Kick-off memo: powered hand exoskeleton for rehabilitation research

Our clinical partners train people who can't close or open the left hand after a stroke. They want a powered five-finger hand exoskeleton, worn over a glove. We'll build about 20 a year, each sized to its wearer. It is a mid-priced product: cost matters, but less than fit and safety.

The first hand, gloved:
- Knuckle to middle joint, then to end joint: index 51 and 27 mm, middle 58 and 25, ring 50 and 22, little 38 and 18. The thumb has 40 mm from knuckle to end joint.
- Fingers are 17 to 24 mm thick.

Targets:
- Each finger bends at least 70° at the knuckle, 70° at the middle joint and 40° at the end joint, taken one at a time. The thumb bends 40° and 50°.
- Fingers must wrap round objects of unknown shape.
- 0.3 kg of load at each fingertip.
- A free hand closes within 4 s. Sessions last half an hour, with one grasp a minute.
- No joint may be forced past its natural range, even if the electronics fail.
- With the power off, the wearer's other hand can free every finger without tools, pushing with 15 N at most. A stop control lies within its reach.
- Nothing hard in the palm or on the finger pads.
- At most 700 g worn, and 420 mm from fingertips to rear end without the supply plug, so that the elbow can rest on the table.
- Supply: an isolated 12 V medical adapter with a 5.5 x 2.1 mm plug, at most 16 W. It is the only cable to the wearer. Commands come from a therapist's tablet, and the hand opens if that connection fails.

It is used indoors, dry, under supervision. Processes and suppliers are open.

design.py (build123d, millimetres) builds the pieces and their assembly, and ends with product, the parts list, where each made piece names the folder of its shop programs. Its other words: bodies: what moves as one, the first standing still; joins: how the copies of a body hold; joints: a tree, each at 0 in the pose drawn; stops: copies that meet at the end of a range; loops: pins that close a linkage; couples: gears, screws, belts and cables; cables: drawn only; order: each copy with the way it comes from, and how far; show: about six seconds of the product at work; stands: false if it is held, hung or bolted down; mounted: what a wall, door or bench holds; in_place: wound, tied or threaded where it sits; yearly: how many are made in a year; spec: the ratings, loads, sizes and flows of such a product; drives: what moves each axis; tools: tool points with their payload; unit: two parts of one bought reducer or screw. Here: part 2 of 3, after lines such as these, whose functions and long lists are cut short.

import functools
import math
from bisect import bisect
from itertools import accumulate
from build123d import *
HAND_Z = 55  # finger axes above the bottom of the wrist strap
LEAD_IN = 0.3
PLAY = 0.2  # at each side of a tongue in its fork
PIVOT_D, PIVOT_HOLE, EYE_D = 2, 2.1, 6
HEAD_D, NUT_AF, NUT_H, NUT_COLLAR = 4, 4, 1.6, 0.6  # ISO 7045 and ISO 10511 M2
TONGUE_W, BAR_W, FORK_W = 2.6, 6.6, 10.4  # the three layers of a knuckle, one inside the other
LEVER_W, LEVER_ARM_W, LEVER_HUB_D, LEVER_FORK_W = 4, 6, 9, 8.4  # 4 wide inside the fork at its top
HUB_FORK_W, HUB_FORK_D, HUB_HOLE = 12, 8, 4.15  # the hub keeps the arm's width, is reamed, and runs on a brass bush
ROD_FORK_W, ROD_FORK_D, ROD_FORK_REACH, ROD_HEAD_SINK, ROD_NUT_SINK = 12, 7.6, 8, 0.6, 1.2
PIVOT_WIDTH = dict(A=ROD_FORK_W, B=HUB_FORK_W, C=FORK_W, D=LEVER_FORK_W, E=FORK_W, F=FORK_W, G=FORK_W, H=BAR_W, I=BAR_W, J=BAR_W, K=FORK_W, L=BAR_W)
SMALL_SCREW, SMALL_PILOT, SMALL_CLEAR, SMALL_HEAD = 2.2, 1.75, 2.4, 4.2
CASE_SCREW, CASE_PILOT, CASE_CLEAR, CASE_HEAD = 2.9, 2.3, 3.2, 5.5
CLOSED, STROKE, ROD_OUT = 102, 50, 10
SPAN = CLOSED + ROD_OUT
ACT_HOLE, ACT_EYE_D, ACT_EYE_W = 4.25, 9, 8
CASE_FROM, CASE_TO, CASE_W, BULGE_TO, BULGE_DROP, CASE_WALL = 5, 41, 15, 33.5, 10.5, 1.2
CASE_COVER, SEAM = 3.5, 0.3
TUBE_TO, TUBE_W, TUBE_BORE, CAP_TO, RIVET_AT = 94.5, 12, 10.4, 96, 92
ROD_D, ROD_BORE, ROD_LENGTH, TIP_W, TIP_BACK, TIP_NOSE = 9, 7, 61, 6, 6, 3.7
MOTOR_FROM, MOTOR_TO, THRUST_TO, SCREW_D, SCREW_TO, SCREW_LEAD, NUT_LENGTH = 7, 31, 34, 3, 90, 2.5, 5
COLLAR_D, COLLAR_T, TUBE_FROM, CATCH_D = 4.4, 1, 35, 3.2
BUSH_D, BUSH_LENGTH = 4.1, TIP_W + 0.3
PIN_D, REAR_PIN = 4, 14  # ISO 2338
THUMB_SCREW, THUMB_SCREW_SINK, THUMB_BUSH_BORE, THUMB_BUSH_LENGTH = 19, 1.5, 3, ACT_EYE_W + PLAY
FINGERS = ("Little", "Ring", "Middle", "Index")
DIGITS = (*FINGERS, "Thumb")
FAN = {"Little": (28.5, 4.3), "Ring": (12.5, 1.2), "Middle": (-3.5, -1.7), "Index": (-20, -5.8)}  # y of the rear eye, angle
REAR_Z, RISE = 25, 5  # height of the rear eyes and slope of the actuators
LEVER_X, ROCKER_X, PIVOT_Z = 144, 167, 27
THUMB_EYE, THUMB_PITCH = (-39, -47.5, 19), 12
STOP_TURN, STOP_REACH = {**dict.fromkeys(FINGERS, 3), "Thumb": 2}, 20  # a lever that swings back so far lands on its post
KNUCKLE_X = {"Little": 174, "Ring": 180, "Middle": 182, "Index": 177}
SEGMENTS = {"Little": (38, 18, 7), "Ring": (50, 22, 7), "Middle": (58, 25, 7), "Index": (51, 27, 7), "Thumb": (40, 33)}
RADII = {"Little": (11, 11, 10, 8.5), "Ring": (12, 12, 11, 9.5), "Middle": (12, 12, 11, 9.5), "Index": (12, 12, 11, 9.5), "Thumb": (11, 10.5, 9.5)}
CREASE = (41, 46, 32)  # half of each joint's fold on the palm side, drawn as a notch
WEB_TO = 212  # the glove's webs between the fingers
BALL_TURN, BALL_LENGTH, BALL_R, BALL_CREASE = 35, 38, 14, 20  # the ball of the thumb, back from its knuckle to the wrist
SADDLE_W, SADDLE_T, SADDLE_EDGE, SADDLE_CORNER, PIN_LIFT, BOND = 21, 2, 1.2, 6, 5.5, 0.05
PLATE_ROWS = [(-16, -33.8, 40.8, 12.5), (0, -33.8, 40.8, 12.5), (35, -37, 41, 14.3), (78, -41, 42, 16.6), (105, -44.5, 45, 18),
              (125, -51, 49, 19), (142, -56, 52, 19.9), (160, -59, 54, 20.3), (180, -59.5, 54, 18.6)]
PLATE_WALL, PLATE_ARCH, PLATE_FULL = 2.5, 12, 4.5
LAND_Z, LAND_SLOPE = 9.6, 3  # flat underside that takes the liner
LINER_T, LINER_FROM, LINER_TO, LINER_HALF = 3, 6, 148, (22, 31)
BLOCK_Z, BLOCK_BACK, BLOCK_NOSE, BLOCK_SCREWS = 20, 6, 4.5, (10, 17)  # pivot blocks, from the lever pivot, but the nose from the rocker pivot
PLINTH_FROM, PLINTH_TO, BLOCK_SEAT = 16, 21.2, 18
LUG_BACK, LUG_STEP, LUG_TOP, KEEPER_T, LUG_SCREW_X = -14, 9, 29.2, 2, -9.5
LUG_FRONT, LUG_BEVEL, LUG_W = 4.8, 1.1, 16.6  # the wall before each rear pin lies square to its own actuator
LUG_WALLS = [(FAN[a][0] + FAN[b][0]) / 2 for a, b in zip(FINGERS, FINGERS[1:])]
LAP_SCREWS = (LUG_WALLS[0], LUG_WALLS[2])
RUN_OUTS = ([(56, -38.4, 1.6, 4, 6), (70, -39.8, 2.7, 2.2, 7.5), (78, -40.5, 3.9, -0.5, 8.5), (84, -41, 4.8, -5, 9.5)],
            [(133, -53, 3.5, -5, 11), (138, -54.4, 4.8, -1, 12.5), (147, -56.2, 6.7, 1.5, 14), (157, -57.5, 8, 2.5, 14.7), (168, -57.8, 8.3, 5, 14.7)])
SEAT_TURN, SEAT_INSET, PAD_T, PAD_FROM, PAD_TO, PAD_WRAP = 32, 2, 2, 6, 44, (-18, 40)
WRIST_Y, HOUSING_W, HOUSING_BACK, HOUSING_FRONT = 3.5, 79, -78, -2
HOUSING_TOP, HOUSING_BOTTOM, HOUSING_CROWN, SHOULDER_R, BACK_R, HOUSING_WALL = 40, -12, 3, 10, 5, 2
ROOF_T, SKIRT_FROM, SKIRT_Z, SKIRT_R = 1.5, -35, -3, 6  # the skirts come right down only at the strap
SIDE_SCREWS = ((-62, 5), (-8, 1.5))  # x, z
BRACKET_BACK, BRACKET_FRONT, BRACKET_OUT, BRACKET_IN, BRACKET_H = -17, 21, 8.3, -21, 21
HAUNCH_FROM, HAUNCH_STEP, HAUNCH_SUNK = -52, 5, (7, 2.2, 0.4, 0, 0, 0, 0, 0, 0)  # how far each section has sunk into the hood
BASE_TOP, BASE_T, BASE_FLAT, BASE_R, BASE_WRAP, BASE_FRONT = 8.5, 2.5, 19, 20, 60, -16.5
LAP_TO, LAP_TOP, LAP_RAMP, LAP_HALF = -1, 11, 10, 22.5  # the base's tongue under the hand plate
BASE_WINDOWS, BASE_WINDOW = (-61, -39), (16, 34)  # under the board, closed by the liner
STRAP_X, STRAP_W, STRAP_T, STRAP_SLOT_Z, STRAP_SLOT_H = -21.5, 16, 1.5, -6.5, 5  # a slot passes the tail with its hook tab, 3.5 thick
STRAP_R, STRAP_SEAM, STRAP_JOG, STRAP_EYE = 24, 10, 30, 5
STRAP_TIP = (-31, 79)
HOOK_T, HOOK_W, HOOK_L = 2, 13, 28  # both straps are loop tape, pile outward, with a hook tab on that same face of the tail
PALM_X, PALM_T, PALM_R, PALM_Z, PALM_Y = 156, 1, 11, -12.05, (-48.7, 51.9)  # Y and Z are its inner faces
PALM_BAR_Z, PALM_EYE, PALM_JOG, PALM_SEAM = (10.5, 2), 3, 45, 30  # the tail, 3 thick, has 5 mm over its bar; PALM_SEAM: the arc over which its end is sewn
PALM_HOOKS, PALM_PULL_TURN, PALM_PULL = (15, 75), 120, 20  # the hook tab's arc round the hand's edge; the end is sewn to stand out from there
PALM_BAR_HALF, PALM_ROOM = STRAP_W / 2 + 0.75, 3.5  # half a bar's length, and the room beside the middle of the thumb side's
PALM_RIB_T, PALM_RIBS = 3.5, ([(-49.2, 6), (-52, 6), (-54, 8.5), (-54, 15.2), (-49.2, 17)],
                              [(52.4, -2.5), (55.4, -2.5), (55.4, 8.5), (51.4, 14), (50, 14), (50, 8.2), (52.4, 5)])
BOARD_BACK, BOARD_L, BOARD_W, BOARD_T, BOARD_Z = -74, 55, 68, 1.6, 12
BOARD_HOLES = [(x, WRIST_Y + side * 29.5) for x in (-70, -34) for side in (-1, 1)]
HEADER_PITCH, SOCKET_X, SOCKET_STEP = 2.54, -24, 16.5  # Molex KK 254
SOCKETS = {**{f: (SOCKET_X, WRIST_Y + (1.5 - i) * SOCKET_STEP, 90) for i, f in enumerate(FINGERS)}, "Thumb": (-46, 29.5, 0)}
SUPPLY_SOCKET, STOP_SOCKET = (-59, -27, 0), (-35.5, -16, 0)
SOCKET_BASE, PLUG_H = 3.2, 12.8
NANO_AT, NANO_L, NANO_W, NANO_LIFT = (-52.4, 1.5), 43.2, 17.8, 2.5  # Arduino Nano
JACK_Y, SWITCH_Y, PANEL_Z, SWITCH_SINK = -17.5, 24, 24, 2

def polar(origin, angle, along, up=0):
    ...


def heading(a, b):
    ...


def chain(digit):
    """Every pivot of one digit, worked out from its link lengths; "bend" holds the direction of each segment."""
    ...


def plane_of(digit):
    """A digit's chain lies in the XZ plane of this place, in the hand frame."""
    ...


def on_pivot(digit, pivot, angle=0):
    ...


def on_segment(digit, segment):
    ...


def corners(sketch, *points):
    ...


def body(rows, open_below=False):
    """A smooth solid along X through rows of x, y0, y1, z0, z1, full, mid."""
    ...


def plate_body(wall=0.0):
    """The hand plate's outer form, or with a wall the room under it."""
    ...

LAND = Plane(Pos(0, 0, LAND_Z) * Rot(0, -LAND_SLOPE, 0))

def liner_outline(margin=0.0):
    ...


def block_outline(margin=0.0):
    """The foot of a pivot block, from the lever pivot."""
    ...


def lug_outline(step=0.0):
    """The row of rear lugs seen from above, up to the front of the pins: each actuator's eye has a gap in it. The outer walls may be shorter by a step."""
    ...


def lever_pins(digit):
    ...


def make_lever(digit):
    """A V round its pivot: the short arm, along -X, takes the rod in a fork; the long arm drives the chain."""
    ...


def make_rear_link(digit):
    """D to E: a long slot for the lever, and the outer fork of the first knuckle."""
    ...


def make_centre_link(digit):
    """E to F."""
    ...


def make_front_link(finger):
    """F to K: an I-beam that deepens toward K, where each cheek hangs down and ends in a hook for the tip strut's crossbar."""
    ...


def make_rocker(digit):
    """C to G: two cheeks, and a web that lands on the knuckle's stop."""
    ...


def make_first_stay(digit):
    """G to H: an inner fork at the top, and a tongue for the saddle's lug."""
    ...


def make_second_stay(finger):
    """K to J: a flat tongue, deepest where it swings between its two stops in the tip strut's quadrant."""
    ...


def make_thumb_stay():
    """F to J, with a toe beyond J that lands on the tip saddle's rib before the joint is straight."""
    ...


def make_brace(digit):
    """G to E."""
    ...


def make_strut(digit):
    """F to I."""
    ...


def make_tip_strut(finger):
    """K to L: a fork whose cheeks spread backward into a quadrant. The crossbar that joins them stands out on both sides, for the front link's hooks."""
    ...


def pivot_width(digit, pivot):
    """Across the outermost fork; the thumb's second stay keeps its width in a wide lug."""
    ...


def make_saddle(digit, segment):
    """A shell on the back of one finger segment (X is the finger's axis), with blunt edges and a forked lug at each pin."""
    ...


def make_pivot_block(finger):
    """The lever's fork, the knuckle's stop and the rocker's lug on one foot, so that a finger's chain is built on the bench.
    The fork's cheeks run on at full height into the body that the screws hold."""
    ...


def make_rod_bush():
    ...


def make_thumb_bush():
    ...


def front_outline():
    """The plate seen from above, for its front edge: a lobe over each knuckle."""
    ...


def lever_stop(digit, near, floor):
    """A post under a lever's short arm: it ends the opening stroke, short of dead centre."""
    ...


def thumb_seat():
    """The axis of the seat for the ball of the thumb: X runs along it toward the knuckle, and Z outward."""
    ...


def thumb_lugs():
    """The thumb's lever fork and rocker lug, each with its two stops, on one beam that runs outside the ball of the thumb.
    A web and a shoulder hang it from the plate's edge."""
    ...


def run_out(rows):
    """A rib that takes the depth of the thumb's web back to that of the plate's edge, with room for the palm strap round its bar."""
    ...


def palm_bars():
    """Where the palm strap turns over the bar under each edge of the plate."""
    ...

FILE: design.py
def make_hand_plate():
    """An arched shell from the wrist to the knuckles. Both ends of every finger's drive bear on it."""
    inside, deck = HOUSING_W / 2 - HOUSING_WALL - PLAY, PLATE_ROWS[0][3]
    with BuildPart() as plate:
        add(plate_body())
        add(plate_body(PLATE_WALL), mode=Mode.SUBTRACT)
        extrude(front_outline(), amount=HAND_Z, both=True, mode=Mode.INTERSECT)
        with BuildSketch(LAND):  # land for the liner
            Polygon(*liner_outline(1), align=None)
        extrude(amount=1.8)
        with BuildSketch(Plane.XY.offset(BASE_TOP - 1)):  # pad with a recess that pilots the wrist base
            with Locations((PLATE_ROWS[0][0], WRIST_Y)):
                Rectangle(LAP_TO + 2 - PLATE_ROWS[0][0], 2 * LAP_HALF + 4, align=(Align.MIN, Align.CENTER))
        extrude(amount=3.5)
        # rear lugs: the pins drop into slots, and the keeper closes them
        extrude(Pos(0, 0, deck - 4) * lug_outline(LUG_STEP), amount=LUG_TOP - deck + 4)
        with Locations((LAP_TO + PLAY, WRIST_Y, LAP_TOP)):
            Box(30, 2 * (LAP_HALF + PLAY), LAP_TOP - BASE_TOP + BASE_T, align=(Align.MAX, Align.CENTER, Align.MAX), mode=Mode.SUBTRACT)
        for finger in FINGERS:  # the wall that takes the pull, bevelled for the case's swing
            with BuildSketch(Plane(plane_of(finger) * Plane.XZ.location)):
                Polygon((0, deck - 4), (LUG_FRONT, deck - 4), (LUG_FRONT, REAR_Z), (LUG_FRONT - LUG_BEVEL, LUG_TOP), (0, LUG_TOP), align=None)
            extrude(amount=LUG_W / 2, both=True)
        for finger in FINGERS:
            with Locations(plane_of(finger)):
                with Locations((0, 0, deck + 0.5)):
                    Box(-2 * LUG_BACK + 4, ACT_EYE_W + 2 * PLAY, HAND_Z, align=(Align.CENTER, Align.CENTER, Align.MIN), mode=Mode.SUBTRACT)
            with BuildSketch(Plane(plane_of(finger) * Plane.XZ.location)):
                r = (PIN_D + PLAY) / 2
                with Locations((0, REAR_Z)):
                    Circle(r)
                Polygon((-r, REAR_Z), (r, REAR_Z), (r, LUG_TOP - LEAD_IN), (r + LEAD_IN, LUG_TOP), (-r - LEAD_IN, LUG_TOP), (-r, LUG_TOP - LEAD_IN), align=None)
            extrude(amount=REAR_PIN / 2 + PLAY, both=True, mode=Mode.SUBTRACT)
        with Locations(*[(LUG_SCREW_X, y, LUG_TOP) for y in LUG_WALLS]):
            CounterSinkHole(CASE_PILOT / 2, CASE_SCREW / 2, counter_sink_angle=90)
        # bosses for the housing's front screws
        x, z = SIDE_SCREWS[1]
        for side in (-1, 1):
            face = Plane((x, WRIST_Y + side * inside, z), x_dir=(1, 0, 0), z_dir=(0, side, 0))
            with BuildSketch(face):
                with Locations((0, -side * 2)):
                    SlotOverall(11, 7, rotation=90)
            extrude(amount=-8.5)
            with Locations(face):
                CounterSinkHole(CASE_PILOT / 2, CASE_SCREW / 2, depth=9, counter_sink_angle=90)
        # each lever's stop, and a plinth with a pocket for its pivot block
        for finger in FINGERS:
            add(plane_of(finger) * lever_stop(finger, STOP_REACH - 5, PLINTH_FROM + 0.8))
            at = plane_of(finger) * Pos(LEVER_X, 0)
            extrude(at * Pos(0, 0, PLINTH_FROM) * block_outline(1.5), amount=PLINTH_TO - PLINTH_FROM)
            extrude(at * Pos(0, 0, BLOCK_Z) * block_outline(PLAY), amount=5, mode=Mode.SUBTRACT)
            with Locations(*[at * Pos(x, 0, PLINTH_FROM) * Rot(180, 0, 0) for x in BLOCK_SCREWS]):
                CounterBoreHole(SMALL_CLEAR / 2, SMALL_HEAD / 2 + LEAD_IN, BLOCK_SEAT - PLINTH_FROM, depth=6)
        with BuildSketch(LAND):  # the plinths end flush with the land
            Polygon(*liner_outline(0.5), align=None)
        extrude(amount=-LINER_T, mode=Mode.SUBTRACT)
        add(thumb_lugs())
        for rows in RUN_OUTS:
            add(run_out(rows))
        # a rounded bar between two ribs under each edge, for the palm strap
        for (y, z), rib in zip(palm_bars(), PALM_RIBS):
            with BuildSketch(Plane.YZ.offset(PALM_X)):
                with Locations((y, z - PALM_EYE / 2)):
                    SlotCenterToCenter(PALM_EYE, 2 * (PALM_T - BOND), rotation=90)
            extrude(amount=PALM_BAR_HALF, both=True)
            with BuildSketch(Plane.YZ.offset(PALM_X + PALM_BAR_HALF), Plane.YZ.offset(PALM_X - PALM_BAR_HALF - PALM_RIB_T)):
                Polygon(*rib, align=None)
            extrude(amount=PALM_RIB_T, dir=(1, 0, 0))
    return plate.part


def make_pin_keeper():
    """A comb over the rear lugs, with a peg on each end of each pin."""
    with BuildPart() as keeper:
        extrude(lug_outline(), amount=KEEPER_T)
        for finger in FINGERS:
            with Locations(plane_of(finger)):
                with Locations(*[(0, side * (REAR_PIN + ACT_EYE_W) / 4, 1) for side in (-1, 1)]):
                    Box(PIN_D - LEAD_IN, (REAR_PIN - ACT_EYE_W) / 2 - 2 * PLAY, LUG_TOP - REAR_Z - PIN_D / 2 - PLAY + 1, align=(Align.CENTER, Align.CENTER, Align.MAX))
                Box(ACT_EYE_D + 2, ACT_EYE_W + 2 * PLAY, 10, mode=Mode.SUBTRACT)
        with Locations(*[(LUG_SCREW_X, y) for y in LUG_WALLS]):
            Cylinder(CASE_CLEAR / 2, 10, mode=Mode.SUBTRACT)
    return keeper.part


def hood(wall=0.0):
    """The housing's outer form, or with a wall the room in it, which is open in front and below."""
    half, top, bottom = HOUSING_W / 2 - wall, HOUSING_TOP - min(wall, ROOF_T), HOUSING_BOTTOM - wall
    eaves = [(WRIST_Y + side * half, top - HOUSING_CROWN) for side in (1, -1)]
    with BuildPart() as form:
        with BuildSketch(Plane.YZ.offset(HOUSING_BACK + wall)) as across:
            with BuildLine():
                Polyline(eaves[1], (WRIST_Y - half, bottom), (WRIST_Y + half, bottom), eaves[0])
                ThreePointArc(eaves[0], (WRIST_Y, top), eaves[1])
            make_face()
            fillet(corners(across, *eaves), SHOULDER_R - wall)
        extrude(amount=HOUSING_FRONT - HOUSING_BACK)
        fillet(form.faces().sort_by(Axis.X)[0].edges().sort_by(Axis.Z)[1:], BACK_R - wall)
        if not wall:
            fillet(form.faces().sort_by(Axis.X)[-1].edges().sort_by(Axis.Z)[1:], 1)
    return form.part


def cuff(inner, outer, wrap):
    """A band over the forearm, across X: flat on top, and bent down through wrap degrees at each side."""
    z = BASE_TOP - BASE_R
    centres = [((WRIST_Y + side * BASE_FLAT, z), side) for side in (-1, 1)]
    with BuildSketch() as band:
        with BuildLine():
            for centre, side in centres:
                for r in (inner, outer):
                    ThreePointArc(*[polar(centre, 90 - side * wrap * k / 2, r) for k in range(3)])
                Line(*[polar(centre, 90 - side * wrap, r) for r in (inner, outer)])
            for r in (inner, outer):
                Line(*[(centre[0], z + r) for centre, _ in centres])
        make_face()
    return band.sketch


def thumb_bracket():
    """In the thumb's plane: a block round the rear of its actuator."""
    with BuildPart() as bracket:
        with BuildSketch(Plane.XZ) as outline:
            Polygon((BRACKET_BACK, BRACKET_IN), (BRACKET_FRONT, BRACKET_IN), (BRACKET_FRONT, BRACKET_OUT), (BRACKET_BACK, BRACKET_OUT), align=None)
            fillet(corners(outline, (BRACKET_BACK, BRACKET_OUT)), 4)
            fillet(corners(outline, (BRACKET_FRONT, BRACKET_OUT)), 2)
        extrude(amount=BRACKET_H / 2, both=True)
        fillet([e for face in bracket.faces().filter_by(Axis.Y) for e in face.edges()], 1.2)
    return bracket.part


def haunch():
    """The bracket's top, swept up into the hood's shoulder."""
    side, ridge = WRIST_Y - HOUSING_W / 2, HOUSING_TOP - HOUSING_CROWN + 0.5
    with BuildPart() as blend:
        for k, sunk in enumerate(HAUNCH_SUNK):
            x = HAUNCH_FROM + k * HAUNCH_STEP
            top = THUMB_EYE[2] + BRACKET_H / 2 - 0.8 - (x - THUMB_EYE[0]) * math.tan(math.radians(THUMB_PITCH))
            foot, crest = (side - 7 + sunk, top - sunk / 3), (side + SHOULDER_R + sunk, ridge - sunk / 3)
            with BuildSketch(Plane.YZ.offset(x)):
                with BuildLine():
                    Bezier(foot, (foot[0] + 9, foot[1]), (crest[0] - 15, crest[1]), crest)
                    Polyline(crest, (crest[0], foot[1] - 1), (foot[0], foot[1] - 1), foot)
                make_face()
        loft()
        split(bisect_by=Plane(plane_of("Thumb") * Plane.YZ.offset(BRACKET_FRONT - 1.5).location), keep=Keep.BOTTOM)
    return blend.part


def make_wrist_housing():
    """The hood over the board, with the thumb actuator's bracket on its side."""
    thumb, wall_at = plane_of("Thumb"), THUMB_EYE[1] - (WRIST_Y - HOUSING_W / 2)
    rear = Plane.YZ.offset(HOUSING_BACK)
    with BuildPart() as housing:
        add(hood())
        add(thumb * thumb_bracket())
        add(haunch())
        add(hood(HOUSING_WALL), mode=Mode.SUBTRACT)
        with BuildSketch(Plane.XZ):
            with Locations((SKIRT_FROM, SKIRT_Z)):
                RectangleRounded(HOUSING_W, HOUSING_W, SKIRT_R, align=(Align.MAX, Align.MAX))
        extrude(amount=HOUSING_W, both=True, mode=Mode.SUBTRACT)
        # room for the actuator to swing: its case, its eye, and a window for its lead and plug
        with Locations(thumb):
            with Locations((CASE_FROM - 2.5, 0, wall_at)):
                Box(BRACKET_FRONT, CASE_W + 4 * PLAY, 30, align=(Align.MIN, Align.CENTER, Align.MIN), mode=Mode.SUBTRACT)
            for width, through in ((CASE_W + 4 * PLAY, 0), (ACT_EYE_W + 2 * PLAY, 6)):
                with Locations((BRACKET_BACK + 3, 0, wall_at - through)):
                    Box(-BRACKET_BACK + CASE_FROM, width, BRACKET_OUT - wall_at - 2.5 + through, align=(Align.MIN, Align.CENTER, Align.MIN), mode=Mode.SUBTRACT)
        with BuildSketch(Plane(thumb * Plane.XZ.offset(ACT_EYE_W / 2 + PLAY).location)):
            Circle(ACT_EYE_D / 2)
        extrude(amount=(CASE_W - ACT_EYE_W) / 2 + 1)
        with BuildSketch(Plane(thumb * Plane.XZ.offset(-ACT_EYE_W / 2 - PLAY).location)):
            Circle(ACT_EYE_D / 2)
        extrude(amount=-(CASE_W - ACT_EYE_W) / 2 - 1)
        with Locations(thumb * Pos(0, -BRACKET_H / 2, 0) * Rot(90, 0, 0)):
            CounterBoreHole(CASE_CLEAR / 2, CASE_HEAD / 2 + LEAD_IN, THUMB_SCREW_SINK, depth=BRACKET_H / 2)
            Hole(CASE_PILOT / 2, depth=BRACKET_H + 1)
        # the rear wall clears the forearm, and holds the supply socket, the USB port and the stop switch
        with BuildSketch(rear):
            with Locations((WRIST_Y, BASE_TOP - BASE_T)):
                RectangleRounded(2 * (BASE_FLAT + BASE_R - BASE_T - 2), 2 * BASE_R + 10, BASE_R - BASE_T - 2, align=(Align.CENTER, Align.MAX))
        extrude(amount=BACK_R + 1, mode=Mode.SUBTRACT)
        with BuildSketch(rear.offset(1)):  # a well for the switch's bezel
            with Locations((SWITCH_Y, PANEL_Z)):
                RectangleRounded(25, 19, 2)
        extrude(amount=SWITCH_SINK + HOUSING_WALL - 1)
        with BuildSketch(rear):
            with Locations((SWITCH_Y, PANEL_Z)):
                RectangleRounded(21.8, 15.8, 0.6)
        extrude(amount=SWITCH_SINK, mode=Mode.SUBTRACT)
        with BuildSketch(rear):
            with Locations((JACK_Y, PANEL_Z)):
                Circle(4.1)  # DC socket 5.5 x 2.1, M8
            with Locations((SWITCH_Y, PANEL_Z)):
                Rectangle(19.2, 12.9)  # KCD1 rocker
            with Locations((NANO_AT[1], BOARD_Z + 2 * BOARD_T + NANO_LIFT + 2)):
                RectangleRounded(12, 9, 2)  # USB mini-B plug
        extrude(amount=HOUSING_WALL + SWITCH_SINK, mode=Mode.SUBTRACT)
        # strap slots, each over a rounded bar, and the side screws
        for side in (-1, 1):
            y = WRIST_Y + side * (HOUSING_W - HOUSING_WALL) / 2
            with BuildSketch(Plane.YZ.offset(STRAP_X)):
                with Locations((y, STRAP_SLOT_Z - HOUSING_WALL / 2)):
                    Rectangle(HOUSING_WALL + 1, STRAP_SLOT_H + HOUSING_WALL / 2, align=(Align.CENTER, Align.MIN))
                    Circle(HOUSING_WALL / 2, mode=Mode.SUBTRACT)
            extrude(amount=STRAP_W / 2 + 0.75, both=True, mode=Mode.SUBTRACT)
            with Locations(*[Pos(x, y, z) * Rot(90, 0, 0) for x, z in SIDE_SCREWS]):
                Cylinder(CASE_CLEAR / 2, HOUSING_WALL + 1, mode=Mode.SUBTRACT)
    return housing.part


def make_wrist_base():
    """The floor of the housing: it lies on the forearm, carries the board and laps under the hand plate."""
    back, inside = HOUSING_BACK + HOUSING_WALL + PLAY, HOUSING_W / 2 - HOUSING_WALL - PLAY
    with BuildPart() as base:
        extrude(Plane.YZ.offset(back) * cuff(BASE_R - BASE_T, BASE_R, BASE_WRAP), amount=BASE_FRONT - back, dir=(1, 0, 0))
        with BuildSketch():
            with Locations((back, WRIST_Y)):
                RectangleRounded(2 * HOUSING_W, 2 * inside, BACK_R - HOUSING_WALL, align=(Align.MIN, Align.CENTER))
        extrude(amount=HAND_Z, both=True, mode=Mode.INTERSECT)
        with BuildSketch(Plane.XZ.offset(-WRIST_Y)):  # the tongue takes the wrist's bending; its screw heads lie below its face
            floor, root = BASE_TOP - BASE_T, BASE_FRONT - 1
            Polygon((root - LAP_RAMP, floor), (LAP_TO, floor), (LAP_TO, LAP_TOP - 0.5), (LAP_TO - 0.5, LAP_TOP), (root, LAP_TOP), (root - LAP_RAMP, BASE_TOP - 0.2), align=None)
        extrude(amount=LAP_HALF, both=True)
        with Locations(*[Pos(LUG_SCREW_X, y, floor) * Rot(180, 0, 0) for y in LAP_SCREWS]):
            CounterBoreHole(CASE_CLEAR / 2, CASE_HEAD / 2 + LEAD_IN, BASE_T)
        with BuildSketch(Plane.XY.offset(BOARD_Z)):
            with Locations(*BOARD_HOLES):
                Circle(2.75)
        extrude(amount=-BOARD_Z)
        x, z = SIDE_SCREWS[0]
        for side in (-1, 1):
            face = Plane((x, WRIST_Y + side * inside, z), x_dir=(1, 0, 0), z_dir=(0, side, 0))
            with BuildSketch(face):
                RectangleRounded(7, 7, 2)
            extrude(amount=-16)
            with Locations(face):
                CounterSinkHole(CASE_PILOT / 2, CASE_SCREW / 2, depth=8.2, counter_sink_angle=90)
        extrude(Plane.YZ.offset(back - 1) * cuff(5, BASE_R - BASE_T, 89), amount=BASE_FRONT - back, dir=(1, 0, 0), mode=Mode.SUBTRACT)
        with BuildSketch():
            with Locations(*[(x, WRIST_Y) for x in BASE_WINDOWS]):
                RectangleRounded(*BASE_WINDOW, 4)
        extrude(amount=BOARD_Z, mode=Mode.SUBTRACT)
        with Locations(*[(x, y, BOARD_Z) for x, y in BOARD_HOLES]):
            CounterSinkHole(SMALL_PILOT / 2, SMALL_SCREW / 2, depth=5.8, counter_sink_angle=90)
    return base.part


WRIST_LINER_FROM, WRIST_LINER_TO, WRIST_LINER_WRAP = HOUSING_BACK + 5, BASE_FRONT - 1, 50


def make_wrist_liner():
    with BuildPart() as liner:
        outer = BASE_R - BASE_T
        extrude(Plane.YZ.offset(WRIST_LINER_FROM) * cuff(outer - LINER_T, outer, WRIST_LINER_WRAP), amount=WRIST_LINER_TO - WRIST_LINER_FROM, dir=(1, 0, 0))
    return liner.part


LINER_CORNER = 6


def make_hand_liner():
    with BuildPart() as liner:
        with BuildSketch() as pad:
            Polygon(*liner_outline(), align=None)
            fillet(pad.vertices(), LINER_CORNER)
        extrude(amount=LINER_T)
    return liner.part


def thumb_pad_band():
    """Start, direction, run, thickness and tail of the thumb's pad, round the axis of its seat."""
    return polar((0, 0), 90 - PAD_WRAP[1], BALL_R + PAD_T / 2, -PAD_T / 2), 180 - PAD_WRAP[1], [(PAD_T / 2, PAD_WRAP[1] - PAD_WRAP[0], BALL_R)], PAD_T, PAD_T / 2


def make_thumb_pad():
    """Lines the seat of the thumb's lugs."""
    with BuildPart() as pad:
        extrude(Plane.YZ.offset(-PAD_TO) * band(*thumb_pad_band()), amount=PAD_TO - PAD_FROM, dir=(1, 0, 0))
    return pad.part


def strap_run():
    """The strap from its sewn end on the thumb side: (straight length, then a bend's angle and inner radius)."""
    bar_z, mid_r = STRAP_SLOT_Z - STRAP_T, 1.5 * STRAP_T
    across = HOUSING_W - HOUSING_WALL - 2 * mid_r
    corner, jog = STRAP_R + STRAP_T / 2, math.radians(STRAP_JOG)
    leg = bar_z + HAND_Z - STRAP_T / 2 - corner
    slant = (2 * mid_r - STRAP_T - 0.1 - 2 * mid_r * (1 - math.cos(jog))) / math.sin(jog)
    drop = STRAP_EYE + 2 * mid_r * math.sin(jog) + slant * math.cos(jog) + STRAP_SEAM
    start = (WRIST_Y - across / 2 - STRAP_T - 0.1, bar_z - drop)
    return start, [(STRAP_SEAM, STRAP_JOG, STRAP_T), (slant, -STRAP_JOG, STRAP_T), (STRAP_EYE, -180, STRAP_T), (leg, 90, STRAP_R),
                   (across - 2 * corner, 90, STRAP_R), (leg, -90, STRAP_T)]


STRAP_TAIL_FROM = WRIST_Y + HOUSING_W / 2 + 1


def strap_turns(at, way, run, thickness):
    """Where each straight of a strap starts, and its direction; the last is the tail."""
    starts = [(at, way)]
    for length, turn, radius in run:
        at, way = starts[-1]
        r = math.copysign(radius + thickness / 2, turn)
        starts.append((polar(polar(at, way, length, r), way + turn, 0, -r), way + turn))
    return starts


def band(start, start_way, run, thickness, tail):
    """A strap seen on edge, with a straight tail after its last bend."""
    starts = strap_turns(start, start_way, run, thickness)
    with BuildSketch() as edge:
        with BuildLine():
            for face in (-thickness / 2, thickness / 2):
                for (at, way), (length, turn, radius) in zip(starts, run):
                    r = math.copysign(radius + thickness / 2, turn)
                    Line(polar(at, way, 0, face), polar(at, way, length, face))
                    ThreePointArc(*[polar(polar(at, way, length, r), way + turn * k / 2, 0, face - r) for k in range(3)])
                Line(polar(*starts[-1], 0, face), polar(*starts[-1], tail, face))
            for (at, way), length in ((starts[0], 0), (starts[-1], tail)):
                Line(polar(at, way, length, -thickness / 2), polar(at, way, length, thickness / 2))
        make_face()
    return edge.sketch


def wrist_band():
    """Start, direction, run, thickness and tail of the wrist strap, up to where its tail tapers."""
    start, run = strap_run()
    return start, 90, run, STRAP_T, STRAP_TAIL_FROM - strap_turns(start, 90, run, STRAP_T)[-1][0][0]


def strap_tail():
    root, r = (STRAP_X, STRAP_TAIL_FROM), STRAP_W / 2 - 1
    way = heading(root, STRAP_TIP)
    with BuildSketch() as tail:
        Polygon((STRAP_X - STRAP_W / 2, root[1]), (STRAP_X + STRAP_W / 2, root[1]), polar(STRAP_TIP, way, 0, -r), polar(STRAP_TIP, way, 0, r), align=None)
        with Locations(STRAP_TIP):
            Circle(r)
    return tail.sketch


def make_wrist_strap():
    """Sewn round one slot's bar, under the forearm and out through the other slot, with its tail undone.
    Folded down round that bar, the tail's hook tab grips the pile of the strap's own leg."""
    with BuildPart() as strap:
        extrude(Plane.YZ.offset(STRAP_X) * band(*wrist_band()), amount=STRAP_W / 2, both=True)
        extrude(Pos(0, 0, STRAP_SLOT_Z) * strap_tail(), amount=STRAP_T)
    return strap.part


def make_wrist_hook_tab():
    """Sewn under the wrist strap's tail, short of its tip."""
    with BuildPart() as tab:
        with BuildSketch():
            RectangleRounded(HOOK_L, HOOK_W, 2)
        extrude(amount=HOOK_T)
    return tab.part


def palm_band():
    """Start, direction, run, thickness and tail of the palm strap, from its sewn end on the thumb side."""
    corner, mid_r, jog = (PALM_Y[0] + PALM_R, PALM_Z + PALM_R), 1.5 * PALM_T, math.radians(PALM_JOG)
    near, far = (z - corner[1] for z in PALM_BAR_Z)
    slant = (2 * mid_r - PALM_T - 0.1 - 2 * mid_r * (1 - math.cos(jog))) / math.sin(jog)
    seam, seam_r = near - PALM_EYE - 2 * mid_r * math.sin(jog) - slant * math.cos(jog), PALM_R + PALM_T + 0.1
    run = [(2 * PALM_T, -PALM_SEAM, seam_r), (seam, PALM_JOG, PALM_T), (slant, -PALM_JOG, PALM_T), (PALM_EYE, -180, PALM_T), (near, 90, PALM_R),
           (PALM_Y[1] - PALM_Y[0] - 2 * PALM_R, 90, PALM_R), (far, -180, PALM_T), (far, -PALM_HOOKS[1], PALM_R + PALM_T + HOOK_T), (HOOK_T, PALM_PULL_TURN, HOOK_T)]
    return polar(corner, 90 + PALM_SEAM, -2 * PALM_T, seam_r + PALM_T / 2), 90 + PALM_SEAM, run, PALM_T, PALM_PULL


def make_palm_strap():
    """Sewn round the thumb side's bar, across the palm, round the other bar and back on itself; its end stands out at the hand's edge, to pull."""
    with BuildPart() as strap:
        extrude(Plane.YZ * band(*palm_band()), amount=STRAP_W / 2, both=True)
    return strap.part


def palm_hook_band():
    corner, way = (PALM_Y[1] - PALM_R, PALM_Z + PALM_R), 90 - PALM_HOOKS[1]
    return polar(corner, way, -HOOK_T, -PALM_R - PALM_T - HOOK_T / 2), way, [(HOOK_T, PALM_HOOKS[1] - PALM_HOOKS[0], PALM_R + PALM_T)], HOOK_T, HOOK_T


def make_palm_hook_tab():
    """Sewn inside the palm strap's tail, where that lies round the hand's edge."""
    with BuildPart() as tab:
        extrude(Plane.YZ * band(*palm_hook_band()), amount=STRAP_W / 2, both=True)
    return tab.part


def make_host_board():
    """Origin at the middle of its rear edge."""
    with BuildPart() as board:
        with BuildSketch():
            RectangleRounded(BOARD_L, BOARD_W, 2, align=(Align.MIN, Align.CENTER))
            with Locations(*[(x - BOARD_BACK, y - WRIST_Y) for x, y in BOARD_HOLES]):
                Circle(SMALL_CLEAR / 2, mode=Mode.SUBTRACT)
        extrude(amount=BOARD_T)
    return board.part


# ---------------------------------------------------------------- bought: the glove, in the shape that the hand gives it

PALM_ROWS = [(35, -29, 36, -44), (60, -27, 35, -38), (85, -28, 36, -31), (112, -35, 42, -21), (138, -42, 47, -12), (160, -47, 50, -11)]
KNUCKLE_INSET = 0.7  # each joint is drawn as a ball that lies so far inside its sleeve


def crease(angle, forward):
    """The fold on the palm side of a joint at the origin."""
    reach = 14
    with BuildPart() as wedge:
        with BuildSketch(Plane.XZ):
            Polygon((0, 0), (0, -reach), ((1 if forward else -1) * reach * math.tan(math.radians(angle)), -reach), align=None)
        extrude(amount=reach, both=True, dir=(0, 1, 0))
    return wedge.part


def make_glove_segment(digit, segment):
    length, (near, far) = SEGMENTS[digit][segment], RADII[digit][segment:segment + 2]
    last = segment == len(SEGMENTS[digit]) - 1
    with BuildPart() as sleeve:
        with BuildSketch():
            with BuildLine():
                Polyline((length + last * far, 0), (0, 0), (0, near), (length, far))
                RadiusArc((length, far), (length + far, 0), far) if last else Line((length, far), (length, 0))
            make_face()
        revolve(axis=Axis.X)
        if not last:
            with Locations((length, 0, 0)):
                add(crease(CREASE[segment + 1], False), mode=Mode.SUBTRACT)
                Sphere(far - KNUCKLE_INSET, rotation=(0, 90, 0))
        add(crease(CREASE[segment], True), mode=Mode.SUBTRACT)
        Sphere(near - KNUCKLE_INSET + BOND, rotation=(0, 90, 0), mode=Mode.SUBTRACT)
    return sleeve.part


def thumb_ball():
    """The thumb's knuckle, and its root behind it along -X, which swells toward the wrist."""
    radius = RADII["Thumb"][0]
    with BuildPart() as ball:
        with BuildSketch():
            with BuildLine():
                Polyline((-BALL_LENGTH - BALL_R, 0), (0, 0), (0, radius), (-BALL_LENGTH, BALL_R))
                RadiusArc((-BALL_LENGTH - BALL_R, 0), (-BALL_LENGTH, BALL_R), BALL_R)
            make_face()
        revolve(axis=Axis.X)
        add(crease(BALL_CREASE, False), mode=Mode.SUBTRACT)
        Sphere(radius - KNUCKLE_INSET, rotation=(0, 90, 0))
    return ball.part


def make_glove_palm():
    top = lambda x: LAND_Z - LINER_T + x * math.tan(math.radians(LAND_SLOPE))
    rows = [(x, y0, y1, z0, top(x) + 0.6, 3, (z0 + top(x)) / 2) for x, y0, y1, z0 in PALM_ROWS]
    with BuildPart() as palm:
        add(body(rows))
        split(bisect_by=LAND.offset(-LINER_T), keep=Keep.BOTTOM)
        add(body([(x - 1, y0 + 1.5, y1 - 1.5, z0 + 1.5, z1 - 2, full, mid) for x, y0, y1, z0, z1, full, mid in rows[:-1]]), mode=Mode.SUBTRACT)
        for finger in FINGERS:
            radius, back = RADII[finger][0], KNUCKLE_X[finger] - PALM_ROWS[-1][0] + 6
            with Locations(on_segment(finger, 0)):
                Cylinder(radius, back, rotation=(0, -90, 0), align=(Align.CENTER, Align.CENTER, Align.MIN))
                add(crease(CREASE[0], False), mode=Mode.SUBTRACT)
                Sphere(radius - KNUCKLE_INSET, rotation=(0, 90, 0))
        for a, b in zip(FINGERS, FINGERS[1:]):  # webs between the fingers
            sides = [[polar((0, FAN[f][0]), FAN[f][1], x, side * (RADII[f][0] + PLAY)) for x in (KNUCKLE_X[f] - 9, WEB_TO)] for f, side in ((a, -1), (b, 1))]
            with BuildSketch():
                Polygon(*sides[1], *sides[0][::-1], (PALM_ROWS[-1][0] - 4, sides[0][0][1] + 1.5), (PALM_ROWS[-1][0] - 4, sides[1][0][1] - 1.5), align=None)
            extrude(amount=3, both=True)
        add(on_pivot("Thumb", "M", BALL_TURN) * thumb_ball())
    return palm.part


# ---------------------------------------------------------------- bought: the actuator, along X from its rear eye

def along_x(start):
    return Plane.YZ.offset(start)


def catches(x):
    """Two pegs that fill holes in the tube's side walls."""
    with BuildPart() as pegs:
        with Locations(*[(x, side * (TUBE_W + TUBE_BORE) / 4, 0) for side in (-1, 1)]):
            Cylinder(CATCH_D / 2, (TUBE_W - TUBE_BORE) / 2, rotation=(90, 0, 0))
    return pegs.part


def make_motor_case():
    inner = CASE_W - 2 * CASE_WALL
    with BuildPart() as case:
        with BuildSketch(along_x(CASE_FROM)):
            RectangleRounded(CASE_W, CASE_W, 1)
        extrude(amount=CASE_TO - CASE_FROM)
        with BuildSketch(along_x(CASE_FROM)):
            with Locations((0, -BULGE_DROP)):
                RectangleRounded(CASE_W, BULGE_DROP, 1, align=(Align.CENTER, Align.MIN))
        extrude(amount=BULGE_TO - CASE_FROM)
        with BuildSketch(Plane.XZ):
            Circle(ACT_EYE_D / 2)
            Rectangle(CASE_FROM, ACT_EYE_D, align=(Align.MIN, Align.CENTER))
            Circle(ACT_HOLE / 2, mode=Mode.SUBTRACT)
        extrude(amount=ACT_EYE_W / 2, both=True)
        with BuildSketch(along_x(MOTOR_FROM)):  # rooms for gearmotor and board, bearing and collar
            Rectangle(12, 10)
            with Locations((0, CASE_WALL - BULGE_DROP)):
                Rectangle(12, 1, align=(Align.CENTER, Align.MIN))
                Rectangle(10, BULGE_DROP, align=(Align.CENTER, Align.MIN))
        extrude(amount=MOTOR_TO - MOTOR_FROM, mode=Mode.SUBTRACT)
        with BuildSketch(along_x(MOTOR_TO)):
            Circle(3.5)
        extrude(amount=THRUST_TO - MOTOR_TO, mode=Mode.SUBTRACT)
        with BuildSketch(along_x(THRUST_TO)):
            Circle(COLLAR_D / 2 + 0.5)
        extrude(amount=COLLAR_T, mode=Mode.SUBTRACT)
        with BuildSketch(along_x(TUBE_FROM)):
            RectangleRounded(TUBE_W, TUBE_W, 1)
        extrude(amount=CASE_TO - TUBE_FROM, mode=Mode.SUBTRACT)
        add(catches((TUBE_FROM + CASE_TO) / 2))
        with BuildSketch(Plane.XZ.offset(CASE_W / 2)):  # the cover's four screws
            with Locations(*[(x, z) for x in (CASE_FROM + 1.2, BULGE_TO - 1.2) for z in (inner / 2, CASE_WALL - BULGE_DROP)]):
                Circle(0.8)
        extrude(amount=-0.5, mode=Mode.SUBTRACT)
        with Locations(*[(CASE_FROM, CASE_COVER - CASE_W / 2, z) for z in (CASE_W / 2, -BULGE_DROP)]):  # the cover's seam
            Box(CASE_TO - CASE_FROM, SEAM, 2 * SEAM, align=(Align.MIN, Align.CENTER, Align.CENTER), mode=Mode.SUBTRACT)
    return case.part

def make_gearmotor():
    with BuildPart() as motor:
        with BuildSketch(along_x(MOTOR_FROM)):
            Circle(6)
            Rectangle(12, 10, mode=Mode.INTERSECT)
        extrude(amount=15)
        with BuildSketch(along_x(MOTOR_FROM + 15)):
            Rectangle(12, 10)
            Circle(SCREW_D / 2 + BOND, mode=Mode.SUBTRACT)
        extrude(amount=MOTOR_TO - MOTOR_FROM - 15)
        with BuildSketch(along_x(MOTOR_TO)):
            Circle(COLLAR_D / 2 + PLAY)
        extrude(amount=-COLLAR_T - PLAY, mode=Mode.SUBTRACT)
    return motor.part


def make_servo_board():
    with BuildPart() as board:
        with Locations((MOTOR_FROM, 0, CASE_WALL - BULGE_DROP)):
            Box(MOTOR_TO - MOTOR_FROM, 12, 1, align=(Align.MIN, Align.CENTER, Align.MIN))
            with Locations((7, 0, 1), (17, 0, 1)):  # controller and H-bridge
                Box(5, 5, 1.2, align=(Align.CENTER, Align.CENTER, Align.MIN))
    return board.part


def make_thrust_bearing():
    with BuildPart() as bearing:
        with BuildSketch(along_x(MOTOR_TO)):
            Circle(3.5)
            Circle(SCREW_D / 2 + 0.02, mode=Mode.SUBTRACT)
        extrude(amount=THRUST_TO - MOTOR_TO)
    return bearing.part


def make_lead_screw():
    with BuildPart() as screw:
        with BuildSketch(along_x(MOTOR_FROM + 15 + BOND)):
            Circle(SCREW_D / 2)
        extrude(amount=SCREW_TO - MOTOR_FROM - 15)
        with BuildSketch(along_x(MOTOR_TO - BOND - COLLAR_T), along_x(THRUST_TO + BOND)):  # a collar at each side of the bearing
            Circle(COLLAR_D / 2)
        extrude(amount=COLLAR_T)
    return screw.part


def make_actuator_tube():
    with BuildPart() as tube:
        with BuildSketch(along_x(TUBE_FROM)):
            RectangleRounded(TUBE_W, TUBE_W, 1)
            Rectangle(TUBE_BORE, TUBE_BORE, mode=Mode.SUBTRACT)
        extrude(amount=TUBE_TO - TUBE_FROM)
        for x in ((TUBE_FROM + CASE_TO) / 2, RIVET_AT):
            add(catches(x), mode=Mode.SUBTRACT)
    return tube.part


def make_position_strip():
    with BuildPart() as strip:
        with Locations((CASE_TO, 0, -TUBE_BORE / 2)):
            Box(STROKE, 6, 0.5, align=(Align.MIN, Align.CENTER, Align.MIN))
    return strip.part


def make_guide_cap():
    sleeve = CLOSED + STROKE - ROD_LENGTH + 0.2
    with BuildPart() as cap:
        with BuildSketch(along_x(TUBE_TO)):
            RectangleRounded(TUBE_W + 0.4, TUBE_W + 0.4, 1.2)
        extrude(amount=CAP_TO - TUBE_TO)
        with BuildSketch(along_x(sleeve)):
            Rectangle(TUBE_BORE, TUBE_BORE)
        extrude(amount=TUBE_TO - sleeve)
        add(catches(RIVET_AT))
        with BuildSketch(along_x(sleeve)):
            Circle(ROD_D / 2 + BOND)
        extrude(amount=CAP_TO - sleeve, mode=Mode.SUBTRACT)
    return cap.part


def make_actuator_rod():
    """From the rod's eye backward."""
    with BuildPart() as rod:
        with BuildSketch(along_x(-ROD_LENGTH)):
            Circle(ROD_D / 2)
            Circle(ROD_BORE / 2, mode=Mode.SUBTRACT)
        extrude(amount=ROD_LENGTH - TIP_BACK - 1)
    return rod.part


def make_screw_nut():
    with BuildPart() as nut:
        with BuildSketch(along_x(-ROD_LENGTH)):
            with Locations((0, TUBE_BORE / 2 - BOND)):
                Rectangle(TUBE_BORE - 2 * BOND, TUBE_BORE - 0.5 - 2 * BOND, align=(Align.CENTER, Align.MAX))
        extrude(amount=-NUT_LENGTH)
        with BuildSketch(along_x(-ROD_LENGTH)):
            Circle(ROD_BORE / 2)
        extrude(amount=4)
        with BuildSketch(along_x(-ROD_LENGTH)):
            Circle(SCREW_D / 2 + BOND)
        extrude(amount=NUT_LENGTH, both=True, mode=Mode.SUBTRACT)
    return nut.part


def make_rod_tip():
    with BuildPart() as tip:
        with BuildSketch(along_x(-TIP_BACK - 1)):
            Circle(ROD_D / 2)
        extrude(amount=TIP_BACK + 1 + TIP_NOSE)
        fillet(tip.edges().sort_by(Axis.X)[-1], 2)
        with Locations(*[(-TIP_BACK, side * (TIP_W + ROD_D) / 2, 0) for side in (-1, 1)]):
            Box(2 * TIP_BACK, ROD_D, ROD_D, align=(Align.MIN, Align.CENTER, Align.CENTER), mode=Mode.SUBTRACT)
        with BuildSketch(along_x(-TIP_BACK - 1)):
            Circle(ROD_BORE / 2)
        extrude(amount=-4)
        Cylinder(ACT_HOLE / 2, ROD_D, rotation=(90, 0, 0), mode=Mode.SUBTRACT)
    return tip.part


# ---------------------------------------------------------------- bought: standard parts

UP = (Align.CENTER, Align.CENTER, Align.MIN)
DOWN = (Align.CENTER, Align.CENTER, Align.MAX)


def make_screw(d, length, head_d, head_h, point):
    """A pan head with a cross recess; the shank points to -Z."""
    with BuildPart() as screw:
        with BuildSketch(Plane.XZ):
            with BuildLine():
                Polyline((0.3 * head_d, head_h), (0, head_h), (0, -length), (point[0], -length), (d / 2, point[1] - length), (d / 2, 0), (head_d / 2, 0), (head_d / 2, 0.45 * head_h))
                RadiusArc((head_d / 2, 0.45 * head_h), (0.3 * head_d, head_h), -head_h)
            make_face()
        revolve(axis=Axis.Z)
        with BuildSketch(Plane.XY.offset(head_h)):
            Rectangle(0.5 * head_d, 0.12 * head_d)
            Rectangle(0.12 * head_d, 0.5 * head_d)
        extrude(amount=-0.6 * head_h, mode=Mode.SUBTRACT)
    return screw.part


def make_pivot_screw(length):
    return make_screw(PIVOT_D, length, HEAD_D, 1.6, (0.75, 0.24))


def make_small_screw(length):
    return make_screw(SMALL_SCREW, length, SMALL_HEAD, 1.8, (0.2, 1.76))


def make_case_screw(length):
    return make_screw(CASE_SCREW, length, CASE_HEAD, 2.4, (0.3, 2.32))


def make_nut(d, across_flats, height, collar=0.0):
    with BuildPart() as nut:
        with BuildSketch():
            RegularPolygon(across_flats / 2, 6, major_radius=False)
        extrude(amount=height)
        if collar:
            with Locations((0, 0, height)):
                Cone(0.475 * across_flats, 0.4 * across_flats, collar, align=UP)
        Hole(d / 2)
    return nut.part


def make_dowel(length):
    with BuildPart() as pin:
        Cylinder(PIN_D / 2, length, align=UP)
        chamfer(pin.edges().filter_by(GeomType.CIRCLE), 0.4)
    return pin.part


def make_supply_jack():
    with BuildPart() as jack:
        Cylinder(5, 2, align=UP)
        Cylinder(4, 8, align=DOWN)
        Cylinder(3.25, 13, align=DOWN)
        with BuildSketch(Plane.XY.offset(2)):
            Circle(2.85)
            Circle(1, mode=Mode.SUBTRACT)
        extrude(amount=-9, mode=Mode.SUBTRACT)
    return jack.part


def make_stop_switch():
    with BuildPart() as switch:
        Box(21, 15, 2, align=UP)
        Box(19, 12.7, 11, align=DOWN)
        with Locations((-3.5, 0, -11), (3.5, 0, -11)):
            Box(0.8, 4.8, 6.1, align=DOWN)
        with BuildSketch(Plane.XZ):
            Polygon((-8.3, 2), (8.3, 2), (8.3, 5.1), (0, 3.1), (-8.3, 2.6), align=None)
        extrude(amount=5, both=True)
    return switch.part


def header_pins(ways):
    return [((k - (ways - 1) / 2) * HEADER_PITCH, 0) for k in range(ways)]


def make_socket(ways):
    """Molex KK 254 header, from the top of the board: its back wall keys and latches the plug."""
    with BuildPart() as socket:
        Box(ways * HEADER_PITCH, 5.8, SOCKET_BASE, align=UP)
        with Locations((0, -2.5, 0)):
            Box((ways - 1) * HEADER_PITCH, 0.8, 11.7, align=UP)
        with Locations(*header_pins(ways)):
            Box(0.64, 0.64, 10.7, align=UP)
    return socket.part


def make_plug(ways):
    with BuildPart() as plug:
        with Locations((0, 0.3, SOCKET_BASE)):
            Box(ways * HEADER_PITCH + 0.4, 4.8, PLUG_H, align=UP)
        with Locations(*header_pins(ways)):
            Box(0.6, 0.6, 11, align=UP, mode=Mode.SUBTRACT)  # the contacts spring on the 0.64 pins
    return plug.part


def make_controller():
    """Arduino Nano on its two pin strips, from the top of the board; the USB port looks to -X."""
    with BuildPart() as nano:
        with Locations(*[(0, side * 3 * HEADER_PITCH, 0) for side in (-1, 1)]):
            Box(15 * HEADER_PITCH, HEADER_PITCH - 0.1, NANO_LIFT, align=UP)
        with Locations((0, 0, NANO_LIFT)):
            Box(NANO_L, NANO_W, BOARD_T, align=UP)
        with Locations((3.2 - NANO_L / 2, 0, NANO_LIFT + BOARD_T)):
            Box(9.2, 7.6, 4, align=UP)
        with Locations((-2, 0, NANO_LIFT + BOARD_T)):
            Box(7, 7, 1, rotation=(0, 0, 45), align=UP)
        with Locations((8, 0, NANO_LIFT + BOARD_T)):
            Box(3.5, 6, 2, align=UP)
    return nano.part


# ---------------------------------------------------------------- places

HAND = Pos(0, 0, HAND_Z)
SCREW_LENGTH = {BAR_W: 10, LEVER_FORK_W: 12, FORK_W: 14, HUB_FORK_W: 16}  # by a fork's width: each passes even a 2.8 high locknut by 1.5 pitches or more
PIVOTS = [(digit, pivot) for digit in DIGITS for pivot in PIVOT_WIDTH if pivot in chain(digit)]


def screw_length(digit, pivot):
    """At a rod's eye, head and nut are sunk."""
    return SCREW_LENGTH[FORK_W if pivot == "A" else pivot_width(digit, pivot)]


def pivots_with(length):
    return [at for at in PIVOTS if screw_length(*at) == length]


def link_at(digit, ends):
    return HAND * on_pivot(digit, ends[0], heading(*(chain(digit)[k] for k in ends)))


def lever_at(digit):
    return HAND * on_pivot(digit, "B", heading(chain(digit)["A"], chain(digit)["B"]))


def segment_at(digit, segment):
    return HAND * on_segment(digit, segment)


def case_at(digit):
    return HAND * on_pivot(digit, "R", chain(digit)["rise"])


def rod_at(digit):
    return case_at(digit) * Pos(SPAN, 0, 0)


def head_at(digit, pivot):
    return HAND * on_pivot(digit, pivot) * Pos(0, ROD_HEAD_SINK * (pivot == "A") - pivot_width(digit, pivot) / 2, 0) * Rot(90, 0, 0)


def nut_at(digit, pivot):
    if pivot == "A":
        return lever_at(digit) * Pos(lever_pins(digit)[0][0], ROD_FORK_W / 2 - ROD_NUT_SINK, 0) * Rot(-90, 0, 0)
    return pin_at(digit, pivot, pivot_width(digit, pivot) / 2)


def pin_at(digit, pivot, start):
    """Standing along the pivot's axis from y = start."""
    return HAND * on_pivot(digit, pivot) * Pos(0, start, 0) * Rot(-90, 0, 0)


def block_at(finger):
    return HAND * plane_of(finger) * Pos(LEVER_X, 0, BLOCK_Z)


def board_at(x, y, angle=0):
    return HAND * Pos(x, y, BOARD_Z + BOARD_T) * Rot(0, 0, angle)


def panel_at(y):
    return HAND * Plane((HOUSING_BACK, y, PANEL_Z), x_dir=(0, 1, 0), z_dir=(-1, 0, 0)).location


WRIST_HOOK_AT = HAND * Pos(*STRAP_TIP, STRAP_SLOT_Z - HOOK_T) * Rot(0, 0, heading((STRAP_X, STRAP_TAIL_FROM), STRAP_TIP)) * Pos(-HOOK_L / 2, 0)
SIDE_SCREW_AT = [HAND * Pos(x, WRIST_Y + side * HOUSING_W / 2, z) * Rot(-90 * side, 0, 0) for side in (-1, 1) for x, z in SIDE_SCREWS]
SHARED = {"Finger lever": ("Little", "Ring", "Index"), "Short rocker": ("Little", "Thumb"), "Long rocker": ("Ring", "Middle", "Index"),
          "Finger tip saddle": ("Ring", "Middle", "Index"), "Outer rear link": ("Little", "Ring"), "Finger brace": ("Ring", "Index"),
          "Pivot block": ("Ring", "Middle", "Index")}

if __name__ == "__main__":
    def each(piece, places):
        return [place * piece for place in places]

    cases, rods = [case_at(d) for d in DIGITS], [rod_at(d) for d in DIGITS]
    assembly = Compound(children=[
        HAND * make_hand_plate(),  # Hand plate-1
        HAND * make_wrist_base(),  # Wrist base-1
        HAND * make_wrist_housing(),  # Wrist housing-1
        HAND * Pos(0, 0, LUG_TOP) * make_pin_keeper(),  # Pin keeper-1
        HAND * LAND.offset(-LINER_T).location * make_hand_liner(),  # Hand liner-1
        HAND * make_wrist_liner(),  # Wrist liner-1
        HAND * thumb_seat() * make_thumb_pad(),  # Thumb pad-1
        HAND * make_wrist_strap(),  # Wrist strap-1
        WRIST_HOOK_AT * make_wrist_hook_tab(),  # Wrist hook tab-1
        HAND * Pos(PALM_X, 0) * make_palm_strap(),  # Palm strap-1
        HAND * Pos(PALM_X, 0) * make_palm_hook_tab(),  # Palm hook tab-1
        HAND * Pos(BOARD_BACK, WRIST_Y, BOARD_Z) * make_host_board(),  # Host board-1
        *each(make_pivot_block("Index"), map(block_at, SHARED["Pivot block"])),  # Pivot block
        block_at("Little") * make_pivot_block("Little"),  # Little pivot block-1
        *each(make_rod_bush(), [pin_at(d, pivot, -BUSH_LENGTH / 2) for pivot in "AB" for d in DIGITS]),  # Rod bush
        *each(make_lever("Index"), map(lever_at, SHARED["Finger lever"])),  # Finger lever
        lever_at("Middle") * make_lever("Middle"),  # Middle lever-1
        lever_at("Thumb") * make_lever("Thumb"),  # Thumb lever-1
        *each(make_rocker("Little"), [link_at(d, "CG") for d in SHARED["Short rocker"]]),  # Short rocker
        *each(make_rocker("Index"), [link_at(d, "CG") for d in SHARED["Long rocker"]]),  # Long rocker
        *each(make_saddle("Index", 2), [segment_at(d, 2) for d in SHARED["Finger tip saddle"]]),  # Finger tip saddle
        *each(make_rear_link("Ring"), [link_at(d, "DE") for d in SHARED["Outer rear link"]]),  # Outer rear link
        *each(make_brace("Ring"), [link_at(d, "GE") for d in SHARED["Finger brace"]]),  # Finger brace
        link_at("Little", "EF") * make_centre_link("Little"),  # Little centre link-1
        link_at("Little", "FK") * make_front_link("Little"),  # Little front link-1
        link_at("Little", "GH") * make_first_stay("Little"),  # Little first stay-1
        link_at("Little", "GE") * make_brace("Little"),  # Little brace-1
        link_at("Little", "FI") * make_strut("Little"),  # Little strut-1
        link_at("Little", "KJ") * make_second_stay("Little"),  # Little second stay-1
        link_at("Little", "KL") * make_tip_strut("Little"),  # Little tip strut-1
        segment_at("Little", 0) * make_saddle("Little", 0),  # Little first saddle-1
        segment_at("Little", 1) * make_saddle("Little", 1),  # Little second saddle-1
        segment_at("Little", 2) * make_saddle("Little", 2),  # Little tip saddle-1
        link_at("Ring", "EF") * make_centre_link("Ring"),  # Ring centre link-1
        link_at("Ring", "FK") * make_front_link("Ring"),  # Ring front link-1
        link_at("Ring", "GH") * make_first_stay("Ring"),  # Ring first stay-1
        link_at("Ring", "FI") * make_strut("Ring"),  # Ring strut-1
        link_at("Ring", "KJ") * make_second_stay("Ring"),  # Ring second stay-1
        link_at("Ring", "KL") * make_tip_strut("Ring"),  # Ring tip strut-1
        segment_at("Ring", 0) * make_saddle("Ring", 0),  # Ring first saddle-1
        segment_at("Ring", 1) * make_saddle("Ring", 1),  # Ring second saddle-1
        link_at("Middle", "DE") * make_rear_link("Middle"),  # Middle rear link-1
        link_at("Middle", "EF") * make_centre_link("Middle"),  # Middle centre link-1
        link_at("Middle", "FK") * make_front_link("Middle"),  # Middle front link-1
        link_at("Middle", "GH") * make_first_stay("Middle"),  # Middle first stay-1
        link_at("Middle", "GE") * make_brace("Middle"),  # Middle brace-1
        link_at("Middle", "FI") * make_strut("Middle"),  # Middle strut-1
        link_at("Middle", "KJ") * make_second_stay("Middle"),  # Middle second stay-1
        link_at("Middle", "KL") * make_tip_strut("Middle"),  # Middle tip strut-1
        segment_at("Middle", 0) * make_saddle("Middle", 0),  # Middle first saddle-1
        segment_at("Middle", 1) * make_saddle("Middle", 1),  # Middle second saddle-1
        link_at("Index", "DE") * make_rear_link("Index"),  # Index rear link-1
        link_at("Index", "EF") * make_centre_link("Index"),  # Index centre link-1
        link_at("Index", "FK") * make_front_link("Index"),  # Index front link-1
        link_at("Index", "GH") * make_first_stay("Index"),  # Index first stay-1
        link_at("Index", "FI") * make_strut("Index"),  # Index strut-1
        link_at("Index", "KJ") * make_second_stay("Index"),  # Index second stay-1
        link_at("Index", "KL") * make_tip_strut("Index"),  # Index tip strut-1
        segment_at("Index", 0) * make_saddle("Index", 0),  # Index first saddle-1
        segment_at("Index", 1) * make_saddle("Index", 1),  # Index second saddle-1
        link_at("Thumb", "DE") * make_rear_link("Thumb"),  # Thumb rear link-1
        link_at("Thumb", "EF") * make_centre_link("Thumb"),  # Thumb centre link-1
        link_at("Thumb", "GH") * make_first_stay("Thumb"),  # Thumb first stay-1
        link_at("Thumb", "GE") * make_brace("Thumb"),  # Thumb brace-1
        link_at("Thumb", "FI") * make_strut("Thumb"),  # Thumb strut-1
        link_at("Thumb", "FJ") * make_thumb_stay(),  # Thumb second stay-1
        segment_at("Thumb", 0) * make_saddle("Thumb", 0),  # Thumb first saddle-1
        segment_at("Thumb", 1) * make_saddle("Thumb", 1),  # Thumb tip saddle-1
        *each(make_motor_case(), cases),  # Motor case
        *each(make_gearmotor(), cases),  # Gearmotor
        *each(make_servo_board(), cases),  # Servo board
        *each(make_thrust_bearing(), cases),  # Thrust bearing
        *each(make_lead_screw(), cases),  # Lead screw
        *each(make_actuator_tube(), cases),  # Actuator tube
        *each(make_position_strip(), cases),  # Position strip
        *each(make_guide_cap(), cases),  # Guide cap
        *each(make_screw_nut(), rods),  # Screw nut
        *each(make_actuator_rod(), rods),  # Actuator rod
        *each(make_rod_tip(), rods),  # Rod tip
        *each(make_dowel(REAR_PIN), [pin_at(f, "R", -REAR_PIN / 2) for f in FINGERS]),  # Rear pin
        pin_at("Thumb", "R", -THUMB_BUSH_LENGTH / 2) * make_thumb_bush(),  # Thumb bush-1
        pin_at("Thumb", "R", THUMB_SCREW_SINK - BRACKET_H / 2) * Rot(180, 0, 0) * make_case_screw(THUMB_SCREW),  # Thumb eye screw-1
        *each(make_pivot_screw(10), [head_at(*at) for at in pivots_with(10)]),  # Screw M2x10
        *each(make_pivot_screw(12), [head_at(*at) for at in pivots_with(12)]),  # Screw M2x12
        *each(make_pivot_screw(14), [head_at(*at) for at in pivots_with(14)]),  # Screw M2x14
        *each(make_pivot_screw(16), [head_at(*at) for at in pivots_with(16)]),  # Screw M2x16
        *each(make_nut(PIVOT_D, NUT_AF, NUT_H, NUT_COLLAR), [nut_at(*at) for at in PIVOTS]),  # Locknut
        *each(make_small_screw(9.5), [block_at(f) * Pos(x, 0, BLOCK_SEAT - BLOCK_Z) * Rot(180, 0, 0) for f in FINGERS for x in BLOCK_SCREWS]),  # Block screw
        *each(make_small_screw(6.5), [board_at(x, y) for x, y in BOARD_HOLES]),  # Board screw
        *each(make_case_screw(9.5), [HAND * Pos(LUG_SCREW_X, y, LUG_TOP + KEEPER_T) for y in LUG_WALLS]),  # Keeper screw
        *each(make_case_screw(9.5), [HAND * Pos(LUG_SCREW_X, y, BASE_TOP) * Rot(180, 0, 0) for y in LAP_SCREWS]),  # Lap screw
        *each(make_case_screw(9.5), SIDE_SCREW_AT),  # Side screw
        board_at(*NANO_AT) * make_controller(),  # Controller-1
        *each(make_socket(6), [board_at(*SOCKETS[d]) for d in DIGITS]),  # Actuator socket
        *each(make_plug(6), [board_at(*SOCKETS[d]) for d in DIGITS]),  # Actuator plug
        board_at(*SUPPLY_SOCKET) * make_socket(2),  # Supply socket-1
        board_at(*SUPPLY_SOCKET) * make_plug(2),  # Supply plug-1
        board_at(*STOP_SOCKET) * make_socket(3),  # Stop socket-1
        board_at(*STOP_SOCKET) * make_plug(3),  # Stop plug-1
        panel_at(JACK_Y) * make_supply_jack(),  # Supply jack-1
        panel_at(JACK_Y) * Pos(0, 0, -HOUSING_WALL - 4) * make_nut(8, 13, 4),  # Jack nut-1
        panel_at(SWITCH_Y) * Pos(0, 0, -SWITCH_SINK) * make_stop_switch(),  # Stop switch-1
        HAND * make_glove_palm(),  # Glove palm-1
        segment_at("Little", 0) * make_glove_segment("Little", 0),  # Glove little first-1
        segment_at("Little", 1) * make_glove_segment("Little", 1),  # Glove little second-1
        segment_at("Little", 2) * make_glove_segment("Little", 2),  # Glove little tip-1
        segment_at("Ring", 0) * make_glove_segment("Ring", 0),  # Glove ring first-1
        segment_at("Ring", 1) * make_glove_segment("Ring", 1),  # Glove ring second-1
        segment_at("Ring", 2) * make_glove_segment("Ring", 2),  # Glove ring tip-1
        segment_at("Middle", 0) * make_glove_segment("Middle", 0),  # Glove middle first-1
        segment_at("Middle", 1) * make_glove_segment("Middle", 1),  # Glove middle second-1
        segment_at("Middle", 2) * make_glove_segment("Middle", 2),  # Glove middle tip-1
        segment_at("Index", 0) * make_glove_segment("Index", 0),  # Glove index first-1
        segment_at("Index", 1) * make_glove_segment("Index", 1),  # Glove index second-1
        segment_at("Index", 2) * make_glove_segment("Index", 2),  # Glove index tip-1
        segment_at("Thumb", 0) * make_glove_segment("Thumb", 0),  # Glove thumb first-1
        segment_at("Thumb", 1) * make_glove_segment("Thumb", 1),  # Glove thumb tip-1
    ])
